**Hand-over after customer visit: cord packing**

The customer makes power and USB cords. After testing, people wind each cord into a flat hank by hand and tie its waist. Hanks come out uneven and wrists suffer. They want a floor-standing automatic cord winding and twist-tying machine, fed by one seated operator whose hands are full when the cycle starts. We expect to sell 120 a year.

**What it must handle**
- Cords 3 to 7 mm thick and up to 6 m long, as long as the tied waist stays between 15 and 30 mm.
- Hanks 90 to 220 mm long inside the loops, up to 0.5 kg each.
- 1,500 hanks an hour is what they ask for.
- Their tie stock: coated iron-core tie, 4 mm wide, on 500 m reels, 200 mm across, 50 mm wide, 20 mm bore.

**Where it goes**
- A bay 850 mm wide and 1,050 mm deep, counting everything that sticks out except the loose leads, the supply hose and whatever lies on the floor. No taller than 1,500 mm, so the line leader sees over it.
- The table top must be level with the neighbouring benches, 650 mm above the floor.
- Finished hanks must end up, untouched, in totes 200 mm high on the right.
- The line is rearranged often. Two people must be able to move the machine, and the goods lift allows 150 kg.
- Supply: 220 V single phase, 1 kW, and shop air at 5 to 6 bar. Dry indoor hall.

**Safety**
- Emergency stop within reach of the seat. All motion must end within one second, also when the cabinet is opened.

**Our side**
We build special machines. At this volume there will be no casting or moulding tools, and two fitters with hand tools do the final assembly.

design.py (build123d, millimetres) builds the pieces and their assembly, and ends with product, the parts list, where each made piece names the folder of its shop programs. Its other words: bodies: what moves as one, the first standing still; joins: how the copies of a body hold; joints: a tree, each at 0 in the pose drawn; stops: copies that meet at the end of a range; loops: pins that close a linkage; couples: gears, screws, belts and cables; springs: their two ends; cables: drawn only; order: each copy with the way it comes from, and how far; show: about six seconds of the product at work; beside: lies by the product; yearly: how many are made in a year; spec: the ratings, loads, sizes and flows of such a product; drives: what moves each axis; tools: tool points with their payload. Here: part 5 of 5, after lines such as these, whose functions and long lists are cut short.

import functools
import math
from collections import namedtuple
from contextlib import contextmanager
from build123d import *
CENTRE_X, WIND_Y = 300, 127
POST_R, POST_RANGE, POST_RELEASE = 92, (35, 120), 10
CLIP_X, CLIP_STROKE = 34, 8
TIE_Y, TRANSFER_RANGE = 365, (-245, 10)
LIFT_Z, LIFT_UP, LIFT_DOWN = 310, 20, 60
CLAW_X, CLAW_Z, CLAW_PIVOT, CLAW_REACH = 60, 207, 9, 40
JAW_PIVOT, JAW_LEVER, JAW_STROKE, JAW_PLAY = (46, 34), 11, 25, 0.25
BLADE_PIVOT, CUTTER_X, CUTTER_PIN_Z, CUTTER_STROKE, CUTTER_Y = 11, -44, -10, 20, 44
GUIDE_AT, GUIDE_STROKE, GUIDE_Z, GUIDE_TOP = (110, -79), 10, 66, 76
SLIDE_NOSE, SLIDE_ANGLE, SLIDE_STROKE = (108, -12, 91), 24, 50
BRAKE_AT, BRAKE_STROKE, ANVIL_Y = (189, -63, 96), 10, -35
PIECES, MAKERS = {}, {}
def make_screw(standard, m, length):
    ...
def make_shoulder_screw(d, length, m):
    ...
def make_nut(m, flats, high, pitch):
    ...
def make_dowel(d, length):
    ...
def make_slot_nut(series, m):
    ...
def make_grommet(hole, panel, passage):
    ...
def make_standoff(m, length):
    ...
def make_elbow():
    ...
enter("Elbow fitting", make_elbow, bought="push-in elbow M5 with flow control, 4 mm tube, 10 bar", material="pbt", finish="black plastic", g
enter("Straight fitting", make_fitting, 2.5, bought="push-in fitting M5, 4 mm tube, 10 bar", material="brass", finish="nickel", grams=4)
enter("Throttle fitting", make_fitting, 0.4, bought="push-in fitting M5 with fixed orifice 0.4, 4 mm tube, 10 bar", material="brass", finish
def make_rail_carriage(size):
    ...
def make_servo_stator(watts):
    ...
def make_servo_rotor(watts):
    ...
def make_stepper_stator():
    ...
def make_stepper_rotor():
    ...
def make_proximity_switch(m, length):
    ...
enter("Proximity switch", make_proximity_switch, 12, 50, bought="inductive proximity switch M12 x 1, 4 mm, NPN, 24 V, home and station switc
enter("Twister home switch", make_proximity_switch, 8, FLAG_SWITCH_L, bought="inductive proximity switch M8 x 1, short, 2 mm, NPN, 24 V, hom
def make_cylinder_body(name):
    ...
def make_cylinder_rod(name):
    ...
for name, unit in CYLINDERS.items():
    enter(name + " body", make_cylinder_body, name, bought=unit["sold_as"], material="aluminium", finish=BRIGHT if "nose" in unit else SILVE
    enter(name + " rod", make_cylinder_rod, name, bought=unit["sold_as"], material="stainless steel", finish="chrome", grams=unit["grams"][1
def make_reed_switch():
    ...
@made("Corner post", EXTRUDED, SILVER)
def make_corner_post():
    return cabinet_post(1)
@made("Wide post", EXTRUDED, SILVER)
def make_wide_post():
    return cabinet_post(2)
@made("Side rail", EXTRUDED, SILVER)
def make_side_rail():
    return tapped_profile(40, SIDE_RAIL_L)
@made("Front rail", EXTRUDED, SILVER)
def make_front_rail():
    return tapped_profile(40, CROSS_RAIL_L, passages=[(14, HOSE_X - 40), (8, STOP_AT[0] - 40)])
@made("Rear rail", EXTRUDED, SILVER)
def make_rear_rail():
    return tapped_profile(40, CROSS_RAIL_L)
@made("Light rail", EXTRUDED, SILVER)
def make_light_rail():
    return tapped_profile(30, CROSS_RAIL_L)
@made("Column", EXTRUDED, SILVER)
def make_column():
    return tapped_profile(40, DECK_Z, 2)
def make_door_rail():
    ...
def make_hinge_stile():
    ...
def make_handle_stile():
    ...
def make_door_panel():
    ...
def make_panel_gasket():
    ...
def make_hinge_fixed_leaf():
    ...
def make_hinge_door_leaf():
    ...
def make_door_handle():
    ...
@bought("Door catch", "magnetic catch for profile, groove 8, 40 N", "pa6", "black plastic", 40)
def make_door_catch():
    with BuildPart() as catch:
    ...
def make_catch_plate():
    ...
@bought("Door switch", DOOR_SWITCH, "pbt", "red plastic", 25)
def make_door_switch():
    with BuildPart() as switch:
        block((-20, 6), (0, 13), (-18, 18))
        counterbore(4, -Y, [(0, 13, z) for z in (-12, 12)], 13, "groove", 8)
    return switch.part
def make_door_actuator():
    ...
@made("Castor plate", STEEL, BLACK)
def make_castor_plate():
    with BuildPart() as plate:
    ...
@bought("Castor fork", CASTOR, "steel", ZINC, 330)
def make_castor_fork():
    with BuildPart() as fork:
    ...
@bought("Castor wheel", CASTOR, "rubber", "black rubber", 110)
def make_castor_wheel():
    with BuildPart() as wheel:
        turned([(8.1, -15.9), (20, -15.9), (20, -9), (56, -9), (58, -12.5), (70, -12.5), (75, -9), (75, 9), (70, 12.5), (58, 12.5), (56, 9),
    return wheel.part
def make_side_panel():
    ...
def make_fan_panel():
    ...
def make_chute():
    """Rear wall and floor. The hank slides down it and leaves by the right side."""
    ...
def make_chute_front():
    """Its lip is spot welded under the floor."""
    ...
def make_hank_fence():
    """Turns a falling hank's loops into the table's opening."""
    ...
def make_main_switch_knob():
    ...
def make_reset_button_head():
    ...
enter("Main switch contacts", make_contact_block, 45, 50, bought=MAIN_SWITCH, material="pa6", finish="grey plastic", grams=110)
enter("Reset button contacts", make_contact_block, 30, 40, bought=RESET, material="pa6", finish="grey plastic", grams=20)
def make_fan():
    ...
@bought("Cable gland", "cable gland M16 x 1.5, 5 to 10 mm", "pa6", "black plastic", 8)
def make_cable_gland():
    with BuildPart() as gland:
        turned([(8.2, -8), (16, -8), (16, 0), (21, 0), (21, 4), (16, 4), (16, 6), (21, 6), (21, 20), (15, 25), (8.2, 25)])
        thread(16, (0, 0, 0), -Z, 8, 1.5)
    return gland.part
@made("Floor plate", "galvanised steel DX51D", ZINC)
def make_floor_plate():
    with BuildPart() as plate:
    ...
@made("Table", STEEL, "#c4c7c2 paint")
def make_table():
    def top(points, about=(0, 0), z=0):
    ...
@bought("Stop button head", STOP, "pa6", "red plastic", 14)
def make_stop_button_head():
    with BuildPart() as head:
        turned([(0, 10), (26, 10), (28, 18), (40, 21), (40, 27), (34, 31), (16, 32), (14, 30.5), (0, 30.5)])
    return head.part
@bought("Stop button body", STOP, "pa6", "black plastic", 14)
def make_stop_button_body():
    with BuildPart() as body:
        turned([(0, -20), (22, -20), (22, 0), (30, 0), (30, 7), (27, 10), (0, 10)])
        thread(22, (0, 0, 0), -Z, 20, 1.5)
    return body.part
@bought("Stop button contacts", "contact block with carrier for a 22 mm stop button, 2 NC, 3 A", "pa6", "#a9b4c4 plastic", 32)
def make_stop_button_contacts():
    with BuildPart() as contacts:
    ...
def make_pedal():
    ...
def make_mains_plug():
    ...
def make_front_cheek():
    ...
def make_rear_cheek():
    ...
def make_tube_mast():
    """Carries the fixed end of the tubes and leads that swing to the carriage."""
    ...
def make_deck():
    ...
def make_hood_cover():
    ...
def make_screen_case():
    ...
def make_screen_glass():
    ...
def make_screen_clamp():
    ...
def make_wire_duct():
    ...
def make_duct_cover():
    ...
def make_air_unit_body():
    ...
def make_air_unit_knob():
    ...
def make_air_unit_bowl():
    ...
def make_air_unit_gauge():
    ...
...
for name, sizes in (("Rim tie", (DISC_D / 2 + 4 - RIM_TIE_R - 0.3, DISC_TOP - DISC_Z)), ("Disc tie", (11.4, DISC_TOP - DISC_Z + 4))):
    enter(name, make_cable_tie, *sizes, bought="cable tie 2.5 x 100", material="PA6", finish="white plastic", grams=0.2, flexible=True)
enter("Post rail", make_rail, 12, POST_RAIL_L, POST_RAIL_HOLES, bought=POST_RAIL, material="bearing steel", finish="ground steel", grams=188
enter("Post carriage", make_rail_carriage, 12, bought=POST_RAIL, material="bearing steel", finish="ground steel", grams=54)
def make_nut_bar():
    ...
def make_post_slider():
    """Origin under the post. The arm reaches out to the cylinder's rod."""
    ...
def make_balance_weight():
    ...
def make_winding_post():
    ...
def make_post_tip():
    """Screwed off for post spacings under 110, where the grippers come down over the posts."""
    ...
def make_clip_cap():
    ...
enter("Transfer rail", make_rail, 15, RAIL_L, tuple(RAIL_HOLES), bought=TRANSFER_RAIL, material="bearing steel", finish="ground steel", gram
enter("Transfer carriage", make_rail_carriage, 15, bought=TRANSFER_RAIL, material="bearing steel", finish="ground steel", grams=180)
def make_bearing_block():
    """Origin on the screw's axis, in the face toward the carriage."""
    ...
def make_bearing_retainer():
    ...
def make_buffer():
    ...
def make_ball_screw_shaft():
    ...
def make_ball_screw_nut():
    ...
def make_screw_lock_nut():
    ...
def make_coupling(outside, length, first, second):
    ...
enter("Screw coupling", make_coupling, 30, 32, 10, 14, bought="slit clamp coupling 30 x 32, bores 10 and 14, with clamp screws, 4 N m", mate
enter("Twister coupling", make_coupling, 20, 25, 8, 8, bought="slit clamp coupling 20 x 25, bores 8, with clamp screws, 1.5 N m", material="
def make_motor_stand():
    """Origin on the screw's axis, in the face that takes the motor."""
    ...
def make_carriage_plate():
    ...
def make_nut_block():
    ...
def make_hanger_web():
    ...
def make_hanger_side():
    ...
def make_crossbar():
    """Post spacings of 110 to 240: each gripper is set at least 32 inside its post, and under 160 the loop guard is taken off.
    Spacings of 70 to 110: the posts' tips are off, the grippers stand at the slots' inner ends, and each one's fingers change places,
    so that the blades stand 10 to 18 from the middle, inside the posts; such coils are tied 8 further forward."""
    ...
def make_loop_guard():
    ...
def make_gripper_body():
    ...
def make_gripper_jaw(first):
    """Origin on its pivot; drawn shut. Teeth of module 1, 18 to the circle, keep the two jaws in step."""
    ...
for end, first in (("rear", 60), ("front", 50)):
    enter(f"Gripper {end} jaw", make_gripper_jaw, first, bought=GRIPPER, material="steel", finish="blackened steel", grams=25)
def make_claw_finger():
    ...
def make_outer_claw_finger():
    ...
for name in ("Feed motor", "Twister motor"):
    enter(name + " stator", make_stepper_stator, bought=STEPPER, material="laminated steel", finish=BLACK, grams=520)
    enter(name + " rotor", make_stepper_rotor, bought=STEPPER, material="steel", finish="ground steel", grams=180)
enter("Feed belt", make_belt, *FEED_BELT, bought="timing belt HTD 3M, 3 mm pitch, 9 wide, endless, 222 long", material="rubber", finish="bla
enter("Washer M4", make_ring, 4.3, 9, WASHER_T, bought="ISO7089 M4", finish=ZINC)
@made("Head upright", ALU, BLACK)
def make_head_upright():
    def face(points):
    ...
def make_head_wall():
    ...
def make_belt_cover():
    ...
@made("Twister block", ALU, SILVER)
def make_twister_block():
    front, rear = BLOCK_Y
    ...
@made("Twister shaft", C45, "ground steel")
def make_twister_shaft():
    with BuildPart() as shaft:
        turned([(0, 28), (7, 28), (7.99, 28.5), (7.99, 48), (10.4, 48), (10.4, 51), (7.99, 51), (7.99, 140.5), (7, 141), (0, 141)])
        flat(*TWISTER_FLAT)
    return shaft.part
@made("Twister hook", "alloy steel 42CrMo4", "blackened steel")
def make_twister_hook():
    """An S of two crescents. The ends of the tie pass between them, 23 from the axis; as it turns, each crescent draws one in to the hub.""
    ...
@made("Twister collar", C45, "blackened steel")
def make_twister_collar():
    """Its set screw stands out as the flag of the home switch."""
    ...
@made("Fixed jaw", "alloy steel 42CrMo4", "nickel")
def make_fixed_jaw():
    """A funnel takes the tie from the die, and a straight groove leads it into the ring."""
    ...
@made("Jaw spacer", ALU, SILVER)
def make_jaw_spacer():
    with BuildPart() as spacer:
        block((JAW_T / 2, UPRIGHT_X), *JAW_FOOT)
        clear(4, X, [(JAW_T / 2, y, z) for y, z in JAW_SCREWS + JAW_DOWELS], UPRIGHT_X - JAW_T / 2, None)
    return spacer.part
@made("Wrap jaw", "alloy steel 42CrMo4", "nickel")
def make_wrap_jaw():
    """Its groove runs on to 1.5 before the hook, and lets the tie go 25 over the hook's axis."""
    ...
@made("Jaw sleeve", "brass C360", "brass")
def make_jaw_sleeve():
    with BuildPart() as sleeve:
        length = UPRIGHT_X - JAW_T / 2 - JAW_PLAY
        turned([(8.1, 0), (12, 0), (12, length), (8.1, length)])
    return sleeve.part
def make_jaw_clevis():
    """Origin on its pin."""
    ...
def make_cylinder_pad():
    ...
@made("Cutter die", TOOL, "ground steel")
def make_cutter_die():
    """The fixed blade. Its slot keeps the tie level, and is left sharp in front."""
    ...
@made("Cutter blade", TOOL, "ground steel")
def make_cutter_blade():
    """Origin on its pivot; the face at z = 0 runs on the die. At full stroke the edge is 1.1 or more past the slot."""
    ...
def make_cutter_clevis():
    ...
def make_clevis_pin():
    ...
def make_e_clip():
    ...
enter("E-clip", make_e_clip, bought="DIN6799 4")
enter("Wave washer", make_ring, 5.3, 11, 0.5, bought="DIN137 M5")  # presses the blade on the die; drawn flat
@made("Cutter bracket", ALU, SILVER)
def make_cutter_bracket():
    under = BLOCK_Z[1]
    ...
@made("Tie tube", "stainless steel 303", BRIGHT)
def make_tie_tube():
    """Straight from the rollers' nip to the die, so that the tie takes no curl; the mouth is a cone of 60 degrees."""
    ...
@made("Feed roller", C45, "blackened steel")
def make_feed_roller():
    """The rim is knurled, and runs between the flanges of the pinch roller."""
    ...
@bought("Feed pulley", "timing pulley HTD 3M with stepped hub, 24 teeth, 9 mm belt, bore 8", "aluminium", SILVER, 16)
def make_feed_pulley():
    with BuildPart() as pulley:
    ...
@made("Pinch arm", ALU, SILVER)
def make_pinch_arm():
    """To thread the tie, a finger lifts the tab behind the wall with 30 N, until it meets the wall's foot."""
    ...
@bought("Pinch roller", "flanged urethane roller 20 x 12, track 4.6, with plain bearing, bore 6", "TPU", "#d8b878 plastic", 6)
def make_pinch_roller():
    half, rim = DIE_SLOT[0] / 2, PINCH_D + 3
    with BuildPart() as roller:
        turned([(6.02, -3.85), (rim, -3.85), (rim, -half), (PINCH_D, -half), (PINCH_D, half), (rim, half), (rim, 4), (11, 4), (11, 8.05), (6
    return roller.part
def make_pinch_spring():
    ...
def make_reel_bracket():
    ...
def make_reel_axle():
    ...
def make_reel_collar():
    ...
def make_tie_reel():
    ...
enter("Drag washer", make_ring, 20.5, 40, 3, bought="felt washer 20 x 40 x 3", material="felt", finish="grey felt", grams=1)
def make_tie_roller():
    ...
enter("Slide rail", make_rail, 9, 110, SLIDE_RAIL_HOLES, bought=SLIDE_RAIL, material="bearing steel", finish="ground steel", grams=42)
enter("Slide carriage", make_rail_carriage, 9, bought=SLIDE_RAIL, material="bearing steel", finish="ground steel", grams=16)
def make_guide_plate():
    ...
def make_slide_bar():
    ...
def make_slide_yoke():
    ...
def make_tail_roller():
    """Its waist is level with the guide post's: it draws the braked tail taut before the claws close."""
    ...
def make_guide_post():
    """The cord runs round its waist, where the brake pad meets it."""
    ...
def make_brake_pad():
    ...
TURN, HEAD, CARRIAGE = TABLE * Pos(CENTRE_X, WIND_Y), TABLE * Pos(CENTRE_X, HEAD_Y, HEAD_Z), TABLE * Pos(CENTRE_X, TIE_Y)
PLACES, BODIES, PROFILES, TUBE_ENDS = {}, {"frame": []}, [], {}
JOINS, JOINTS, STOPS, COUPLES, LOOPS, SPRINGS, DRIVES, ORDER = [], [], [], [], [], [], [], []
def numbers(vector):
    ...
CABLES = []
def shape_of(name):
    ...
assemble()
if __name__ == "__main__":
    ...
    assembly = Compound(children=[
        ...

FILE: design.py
        *[at * make_cylinder_rod("Cutter cylinder") for at in PLACES["Cutter cylinder rod"]],  # Cutter cylinder rod
        *[at * make_nut(5, 8, 2.5, 0.8) for at in PLACES["Thin nut M5"]],  # Thin nut M5
        *[at * make_cutter_clevis() for at in PLACES["Cutter clevis"]],  # Cutter clevis
        *[at * make_clevis_pin() for at in PLACES["Clevis pin"]],  # Clevis pin
        *[at * make_e_clip() for at in PLACES["E-clip"]],  # E-clip
        *[at * make_proximity_switch(8, 28) for at in PLACES["Twister home switch"]],  # Twister home switch
        *[at * make_nut(8, 13, 4, 1) for at in PLACES["Small switch nut"]],  # Small switch nut
        *[at * make_coupling(20, 25, 8, 8) for at in PLACES["Twister coupling"]],  # Twister coupling
        *[at * make_pinch_spring() for at in PLACES["Pinch spring"]],  # Pinch spring
        *[at * make_head_wall() for at in PLACES["Head wall"]],  # Head wall
        *[at * make_screw("ISO4762", 4, 20) for at in PLACES["Cap screw M4x20"]],  # Cap screw M4x20
        *[at * make_stepper_stator() for at in PLACES["Twister motor stator"]],  # Twister motor stator
        *[at * make_stepper_rotor() for at in PLACES["Twister motor rotor"]],  # Twister motor rotor
        *[at * make_cylinder_pad() for at in PLACES["Cylinder pad"]],  # Cylinder pad
        *[at * make_cylinder_body("Jaw cylinder") for at in PLACES["Jaw cylinder body"]],  # Jaw cylinder body
        *[at * make_cylinder_rod("Jaw cylinder") for at in PLACES["Jaw cylinder rod"]],  # Jaw cylinder rod
        *[at * make_jaw_clevis() for at in PLACES["Jaw clevis"]],  # Jaw clevis
        *[at * make_screw("ISO4762", 4, 40) for at in PLACES["Cap screw M4x40"]],  # Cap screw M4x40
        *[at * make_elbow() for at in PLACES["Elbow fitting"]],  # Elbow fitting
        *[at * make_dowel(4, 20) for at in PLACES["Dowel 4x20"]],  # Dowel 4x20
        *[at * make_standoff(4, 22) for at in PLACES["Standoff M4x22"]],  # Standoff M4x22
        *[at * make_belt_cover() for at in PLACES["Belt cover"]],  # Belt cover
        *[at * make_screw("ISO10642", 5, 20) for at in PLACES["Countersunk screw M5x20"]],  # Countersunk screw M5x20
        *[at * make_hank_fence() for at in PLACES["Hank fence"]],  # Hank fence
        *[at * make_cylinder_body("Guide cylinder") for at in PLACES["Guide cylinder body"]],  # Guide cylinder body
        *[at * make_cylinder_rod("Guide cylinder") for at in PLACES["Guide cylinder rod"]],  # Guide cylinder rod
        *[at * make_guide_plate() for at in PLACES["Guide plate"]],  # Guide plate
        *[at * make_screw("ISO4762", 5, 10) for at in PLACES["Cap screw M5x10"]],  # Cap screw M5x10
        *[at * make_cylinder_body("Slide cylinder") for at in PLACES["Slide cylinder body"]],  # Slide cylinder body
        *[at * make_cylinder_rod("Slide cylinder") for at in PLACES["Slide cylinder rod"]],  # Slide cylinder rod
        *[at * make_reed_switch() for at in PLACES["Reed switch"]],  # Reed switch
        *[at * shape_of("Slide rail") for at in PLACES["Slide rail"]],  # Slide rail
        *[at * make_rail_carriage(9) for at in PLACES["Slide carriage"]],  # Slide carriage
        *[at * make_screw("ISO4762", 3, 8) for at in PLACES["Cap screw M3x8"]],  # Cap screw M3x8
        *[at * make_slide_yoke() for at in PLACES["Slide yoke"]],  # Slide yoke
        *[at * make_slide_bar() for at in PLACES["Slide bar"]],  # Slide bar
        *[at * make_tail_roller() for at in PLACES["Tail roller"]],  # Tail roller
        *[at * make_shoulder_screw(6, 30, 5) for at in PLACES["Shoulder screw 6x30"]],  # Shoulder screw 6x30
        *[at * make_cylinder_body("Brake cylinder") for at in PLACES["Brake cylinder body"]],  # Brake cylinder body
        *[at * make_cylinder_rod("Brake cylinder") for at in PLACES["Brake cylinder rod"]],  # Brake cylinder rod
        *[at * make_brake_pad() for at in PLACES["Brake pad"]],  # Brake pad
        *[at * make_guide_post() for at in PLACES["Guide post"]],  # Guide post
        *[at * make_screw("ISO4762", 5, 20) for at in PLACES["Cap screw M5x20"]],  # Cap screw M5x20
        *[at * make_screw("ISO4762", 6, 16) for at in PLACES["Cap screw M6x16"]],  # Cap screw M6x16
        *[at * make_chute() for at in PLACES["Chute"]],  # Chute
        *[at * make_chute_front() for at in PLACES["Chute front"]],  # Chute front
        *[at * make_wire_duct() for at in PLACES["Wire duct"]],  # Wire duct
        *[at * make_duct_cover() for at in PLACES["Duct cover"]],  # Duct cover
        *[at * make_disc() for at in PLACES["Disc"]],  # Disc
        *[at * shape_of("Post rail") for at in PLACES["Post rail"]],  # Post rail
        *[at * make_rail_carriage(12) for at in PLACES["Post carriage"]],  # Post carriage
        *[at * make_post_slider() for at in PLACES["Post slider"]],  # Post slider
        *[at * make_cylinder_body("Clip cylinder") for at in PLACES["Clip cylinder body"]],  # Clip cylinder body
        *[at * make_cylinder_rod("Clip cylinder") for at in PLACES["Clip cylinder rod"]],  # Clip cylinder rod
        *[at * make_clip_cap() for at in PLACES["Clip cap"]],  # Clip cap
        *[at * make_winding_post() for at in PLACES["Winding post"]],  # Winding post
        *[at * make_post_tip() for at in PLACES["Post tip"]],  # Post tip
        *[at * make_cylinder_body("Post cylinder") for at in PLACES["Post cylinder body"]],  # Post cylinder body
        *[at * make_cylinder_rod("Post cylinder") for at in PLACES["Post cylinder rod"]],  # Post cylinder rod
        *[at * shape_of("Throttle fitting") for at in PLACES["Throttle fitting"]],  # Throttle fitting
        *[at * make_nut_bar() for at in PLACES["Nut bar"]],  # Nut bar
        *[at * make_screw("ISO4762", 4, 45) for at in PLACES["Cap screw M4x45"]],  # Cap screw M4x45
        *[at * make_balance_weight() for at in PLACES["Balance weight"]],  # Balance weight
        *[at * shape_of("Rim tie") for at in PLACES["Rim tie"]],  # Rim tie
        *[at * shape_of("Disc tie") for at in PLACES["Disc tie"]],  # Disc tie
        *[at * make_deck() for at in PLACES["Deck"]],  # Deck
        *[at * shape_of("Transfer rail") for at in PLACES["Transfer rail"]],  # Transfer rail
        *[at * make_rail_carriage(15) for at in PLACES["Transfer carriage"]],  # Transfer carriage
        *[at * make_grommet(28, 16, 25) for at in PLACES["Deck grommet"]],  # Deck grommet
        *[at * make_tube_mast() for at in PLACES["Tube mast"]],  # Tube mast
        *[at * make_screw("ISO7380", 5, 10) for at in PLACES["Button screw M5x10"]],  # Button screw M5x10
        *[at * make_grommet(22, 3, 18) for at in PLACES["Mast grommet"]],  # Mast grommet
        *[at * make_carriage_plate() for at in PLACES["Carriage plate"]],  # Carriage plate
        *[at * make_hanger_web() for at in PLACES["Hanger web"]],  # Hanger web
        *[at * make_hanger_side() for at in PLACES["Hanger side"]],  # Hanger side
        *[at * make_screw("ISO4762", 5, 25) for at in PLACES["Cap screw M5x25"]],  # Cap screw M5x25
        *[at * shape_of("Carriage grommet") for at in PLACES["Carriage grommet"]],  # Carriage grommet
        *[at * make_cylinder_body("Lift cylinder") for at in PLACES["Lift cylinder body"]],  # Lift cylinder body
        *[at * make_cylinder_rod("Lift cylinder") for at in PLACES["Lift cylinder rod"]],  # Lift cylinder rod
        *[at * make_screw("ISO4762", 4, 30) for at in PLACES["Cap screw M4x30"]],  # Cap screw M4x30
        *[at * make_crossbar() for at in PLACES["Crossbar"]],  # Crossbar
        *[at * make_gripper_body() for at in PLACES["Gripper body"]],  # Gripper body
        *[at * make_gripper_jaw(60) for at in PLACES["Gripper rear jaw"]],  # Gripper rear jaw
        *[at * make_gripper_jaw(50) for at in PLACES["Gripper front jaw"]],  # Gripper front jaw
        *[at * make_outer_claw_finger() for at in PLACES["Outer claw finger"]],  # Outer claw finger
        *[at * make_screw("ISO4762", 3, 12) for at in PLACES["Cap screw M3x12"]],  # Cap screw M3x12
        *[at * make_claw_finger() for at in PLACES["Claw finger"]],  # Claw finger
        *[at * make_loop_guard() for at in PLACES["Loop guard"]],  # Loop guard
        *[at * make_standoff(3, 25) for at in PLACES["Standoff M3x25"]],  # Standoff M3x25
        *[at * make_screw("ISO10642", 4, 16) for at in PLACES["Countersunk screw M4x16"]],  # Countersunk screw M4x16
        *[at * make_ball_screw_shaft() for at in PLACES["Ball screw shaft"]],  # Ball screw shaft
        *[at * make_ball_screw_nut() for at in PLACES["Ball screw nut"]],  # Ball screw nut
        *[at * make_nut_block() for at in PLACES["Nut block"]],  # Nut block
        *[at * make_bearing_block() for at in PLACES["Bearing block"]],  # Bearing block
        *[at * shape_of("Bearing 6001 inner ring") for at in PLACES["Bearing 6001 inner ring"]],  # Bearing 6001 inner ring
        *[at * shape_of("Bearing 6001 outer ring") for at in PLACES["Bearing 6001 outer ring"]],  # Bearing 6001 outer ring
        *[at * make_bearing_retainer() for at in PLACES["Bearing retainer"]],  # Bearing retainer
        *[at * make_screw("ISO7380", 4, 10) for at in PLACES["Button screw M4x10"]],  # Button screw M4x10
        *[at * make_buffer() for at in PLACES["Buffer"]],  # Buffer
        *[at * make_screw_lock_nut() for at in PLACES["Screw lock nut"]],  # Screw lock nut
        *[at * make_coupling(30, 32, 10, 14) for at in PLACES["Screw coupling"]],  # Screw coupling
        *[at * make_screw("ISO4762", 4, 55) for at in PLACES["Cap screw M4x55"]],  # Cap screw M4x55
        *[at * make_motor_stand() for at in PLACES["Motor stand"]],  # Motor stand
        *[at * make_servo_stator(200) for at in PLACES["Transfer motor stator"]],  # Transfer motor stator
        *[at * make_servo_rotor(200) for at in PLACES["Transfer motor rotor"]],  # Transfer motor rotor
        *[at * make_valve_manifold(4) for at in PLACES["Hood valve manifold"]],  # Hood valve manifold
        *[at * make_valve_coils(4) for at in PLACES["Hood valve coils"]],  # Hood valve coils
        *[at * make_front_cheek() for at in PLACES["Front cheek"]],  # Front cheek
        *[at * make_slot_nut(40, 8) for at in PLACES["Slot nut 40 M8"]],  # Slot nut 40 M8
        *[at * make_screw("ISO7380", 8, 18) for at in PLACES["Button screw M8x18"]],  # Button screw M8x18
        *[at * make_rear_cheek() for at in PLACES["Rear cheek"]],  # Rear cheek
        *[at * make_screen_case() for at in PLACES["Screen case"]],  # Screen case
        *[at * make_screen_glass() for at in PLACES["Screen glass"]],  # Screen glass
        *[at * make_screen_clamp() for at in PLACES["Screen clamp"]],  # Screen clamp
        *[at * make_hood_cover() for at in PLACES["Hood cover"]],  # Hood cover
        *[at * make_nut(4, 7, 3.2, 0.7) for at in PLACES["Nut M4"]],  # Nut M4
        *[at * make_air_unit_body() for at in PLACES["Air unit body"]],  # Air unit body
        *[at * make_air_unit_knob() for at in PLACES["Air unit knob"]],  # Air unit knob
        *[at * make_air_unit_bowl() for at in PLACES["Air unit bowl"]],  # Air unit bowl
        *[at * make_air_unit_gauge() for at in PLACES["Air unit gauge"]],  # Air unit gauge
        *[at * make_grommet(16, 1.5, 10) for at in PLACES["Hose grommet"]],  # Hose grommet
        *[at * make_side_panel() for at in PLACES["Side panel"]],  # Side panel
        *[at * make_fan_panel() for at in PLACES["Fan panel"]],  # Fan panel
        *[at * make_fan() for at in PLACES["Fan"]],  # Fan
        *[at * make_main_switch_knob() for at in PLACES["Main switch knob"]],  # Main switch knob
        *[at * shape_of("Main switch contacts") for at in PLACES["Main switch contacts"]],  # Main switch contacts
        *[at * make_reset_button_head() for at in PLACES["Reset button head"]],  # Reset button head
        *[at * shape_of("Reset button contacts") for at in PLACES["Reset button contacts"]],  # Reset button contacts
        *[at * make_reel_bracket() for at in PLACES["Reel bracket"]],  # Reel bracket
        *[at * make_reel_axle() for at in PLACES["Reel axle"]],  # Reel axle
        *[at * make_screw("ISO4762", 8, 20) for at in PLACES["Cap screw M8x20"]],  # Cap screw M8x20
        *[at * shape_of("Drag washer") for at in PLACES["Drag washer"]],  # Drag washer
        *[at * make_tie_reel() for at in PLACES["Tie reel"]],  # Tie reel
        *[at * make_reel_collar() for at in PLACES["Reel collar"]],  # Reel collar
        *[at * make_screw("ISO4026", 5, 10) for at in PLACES["Set screw M5x10"]],  # Set screw M5x10
        *[at * make_tie_roller() for at in PLACES["Tie roller"]],  # Tie roller
        *[at * make_shoulder_screw(8, 40, 6) for at in PLACES["Shoulder screw 8x40"]],  # Shoulder screw 8x40
        *[at * make_nut(6, 10, 5.2, 1) for at in PLACES["Nut M6"]],  # Nut M6
        *[at * make_door_panel() for at in PLACES["Door panel"]],  # Door panel
        *[at * make_panel_gasket() for at in PLACES["Panel gasket"]],  # Panel gasket
        *[at * make_hinge_stile() for at in PLACES["Hinge stile"]],  # Hinge stile
        *[at * make_handle_stile() for at in PLACES["Handle stile"]],  # Handle stile
        *[at * make_door_rail() for at in PLACES["Door rail"]],  # Door rail
        *[at * make_door_handle() for at in PLACES["Door handle"]],  # Door handle
        *[at * make_catch_plate() for at in PLACES["Catch plate"]],  # Catch plate
        *[at * make_slot_nut(30, 5) for at in PLACES["Slot nut 30 M5"]],  # Slot nut 30 M5
        *[at * make_screw("ISO10642", 5, 10) for at in PLACES["Countersunk screw M5x10"]],  # Countersunk screw M5x10
        *[at * make_door_actuator() for at in PLACES["Door actuator"]],  # Door actuator
        *[at * make_slot_nut(30, 4) for at in PLACES["Slot nut 30 M4"]],  # Slot nut 30 M4
        *[at * shape_of("Earth washer") for at in PLACES["Earth washer"]],  # Earth washer
        *[at * make_hinge_fixed_leaf() for at in PLACES["Hinge fixed leaf"]],  # Hinge fixed leaf
        *[at * make_hinge_door_leaf() for at in PLACES["Hinge door leaf"]],  # Hinge door leaf
        *[at * make_screw("ISO10642", 5, 16) for at in PLACES["Countersunk screw M5x16"]],  # Countersunk screw M5x16
        *[at * make_screw("ISO10642", 5, 14) for at in PLACES["Countersunk screw M5x14"]],  # Countersunk screw M5x14
        *[at * make_pedal() for at in PLACES["Pedal"]],  # Pedal
        *[at * make_mains_plug() for at in PLACES["Mains plug"]],  # Mains plug
    ])

product = {
    "name": "Automatic cord winding and twist-tying machine",
    "yearly": 120,
    "pieces": {name: PIECES[name] for name in PLACES},
    "bodies": BODIES,
    "joins": JOINS,
    "joints": JOINTS,
    "stops": STOPS,
    "loops": LOOPS,
    "couples": COUPLES,
    "springs": SPRINGS,
    "drives": DRIVES,
    "tools": [{"on": "Outer claw finger-1", "at": numbers((CARRIAGE * Pos(-CLAW_X - 9, CLAW_PIVOT + CLAW_REACH, CLAW_Z + 2)).position), "payload_kg": 0.5}],
    # Rails and what hangs on them:
    #   220 V, 10 A: cord 3 x 1.5, main switch, circuit breaker C10 with 30 mA trip, mains filter; from there the 24 V supply and, through the contactor, both servo drives.
    #   24 V, 10 A, by the six fuses of the terminal row: PLC and touch screen 2 A, sensors 1 A, fan 0.5 A, safety relay 1 A;
    #   and on through the safety relay's delayed contacts, the stepper drivers 5 A and the valve board 2 A (0.1 A a coil).
    #   Winding motor 5.1 A (15 A peak) and transfer motor 1.6 A (4.8 A peak): their drives, by 4 x 0.75 and a screened encoder cable each.
    #   The braking resistor takes the turntable's 90 J at each stop. While it winds, the drive limits the torque to 300 N at the posts, and trips on a snagged cord.
    #   Feed and twister steppers, 2.8 A: their 4.2 A drivers, by 4 x 0.5. All four drives take pulses from the PLC's outputs Y0 to Y3,
    #   and direction and enable from Y16 to Y23.
    #   Twelve valve coils: PLC outputs Y4 to Y15, through the fuse and the diodes of the valve board.
    #   PLC inputs: pedal, home switches of turntable and twister, two station switches of the transfer, four reed switches, drive alarms, the safety relay's state.
    #   Stop button and door switch: their two channels in series to the safety relay. Its instant contacts open the stop inputs of both servo drives,
    #   which brake at peak torque (the turntable in 0.1 s, half a turn); 0.5 s later the others drop the contactor, the steppers and the dump valve.
    #   Reset: the blue button, in series with the contactor's mirror contact, on the safety relay's reset terminals.
    #   Earth: the cord's earth core to the main switch's earth terminal, and on to the earth bar on the backplate; from the bar a wire to each of
    #   filter, supply, both servo drives, table, deck, hood cover, door and the three panels.
    "cables": CABLES,
    "beside": ["Pedal-1", "Mains plug-1"],
    "order": ORDER,
    "show": [
        {"move": {"guide lift": GUIDE_STROKE, "lift": -LIFT_UP, "jaw": -JAW_STROKE}, "seconds": 0.3},
        {"move": {"turntable": 1440, "transfer": WIND_Y - TIE_Y}, "seconds": 1.3},
        {"move": {"cord brake": BRAKE_STROKE, "side slide": SLIDE_STROKE, "lift": LIFT_DOWN}, "seconds": 0.4},
        {"move": {"left rear claw": 83, "right rear claw": 83}, "seconds": 0.3},
        {"move": {"left post": -POST_RELEASE, "right post": -POST_RELEASE, "cord clip": CLIP_STROKE, "cord brake": 0, "side slide": 0}, "seconds": 0.3},
        {"move": {"lift": -LIFT_UP, "guide lift": 0}, "seconds": 0.3},
        {"move": {"transfer": 0, "left post": 0, "right post": 0, "cord clip": 0}, "seconds": 0.6},
        {"move": {"lift": LIFT_DOWN}, "seconds": 0.3},
        {"move": {"jaw": 0}, "seconds": 0.25},
        {"move": {"tie feed": 975}, "seconds": 0.35},
        {"move": {"cutter": CUTTER_STROKE}, "seconds": 0.15},
        {"move": {"twister": 1080, "cutter": 0, "transfer": -8}, "seconds": 0.5},  # the claws draw back, and take up the tie's slack
        {"move": {"twister": 900, "jaw": -JAW_STROKE}, "seconds": 0.25},  # half a turn back lets the twist go
        {"move": {"lift": -LIFT_UP}, "seconds": 0.3},
        {"move": {"transfer": -55}, "seconds": 0.2},
        {"move": {"left rear claw": 0, "right rear claw": 0}, "seconds": 0.3},  # the hank drops into the chute
    ],
    "spec": {"grams": 120000, "volts": 220, "watts": 1000, "size": [None, None, 1350]},
}
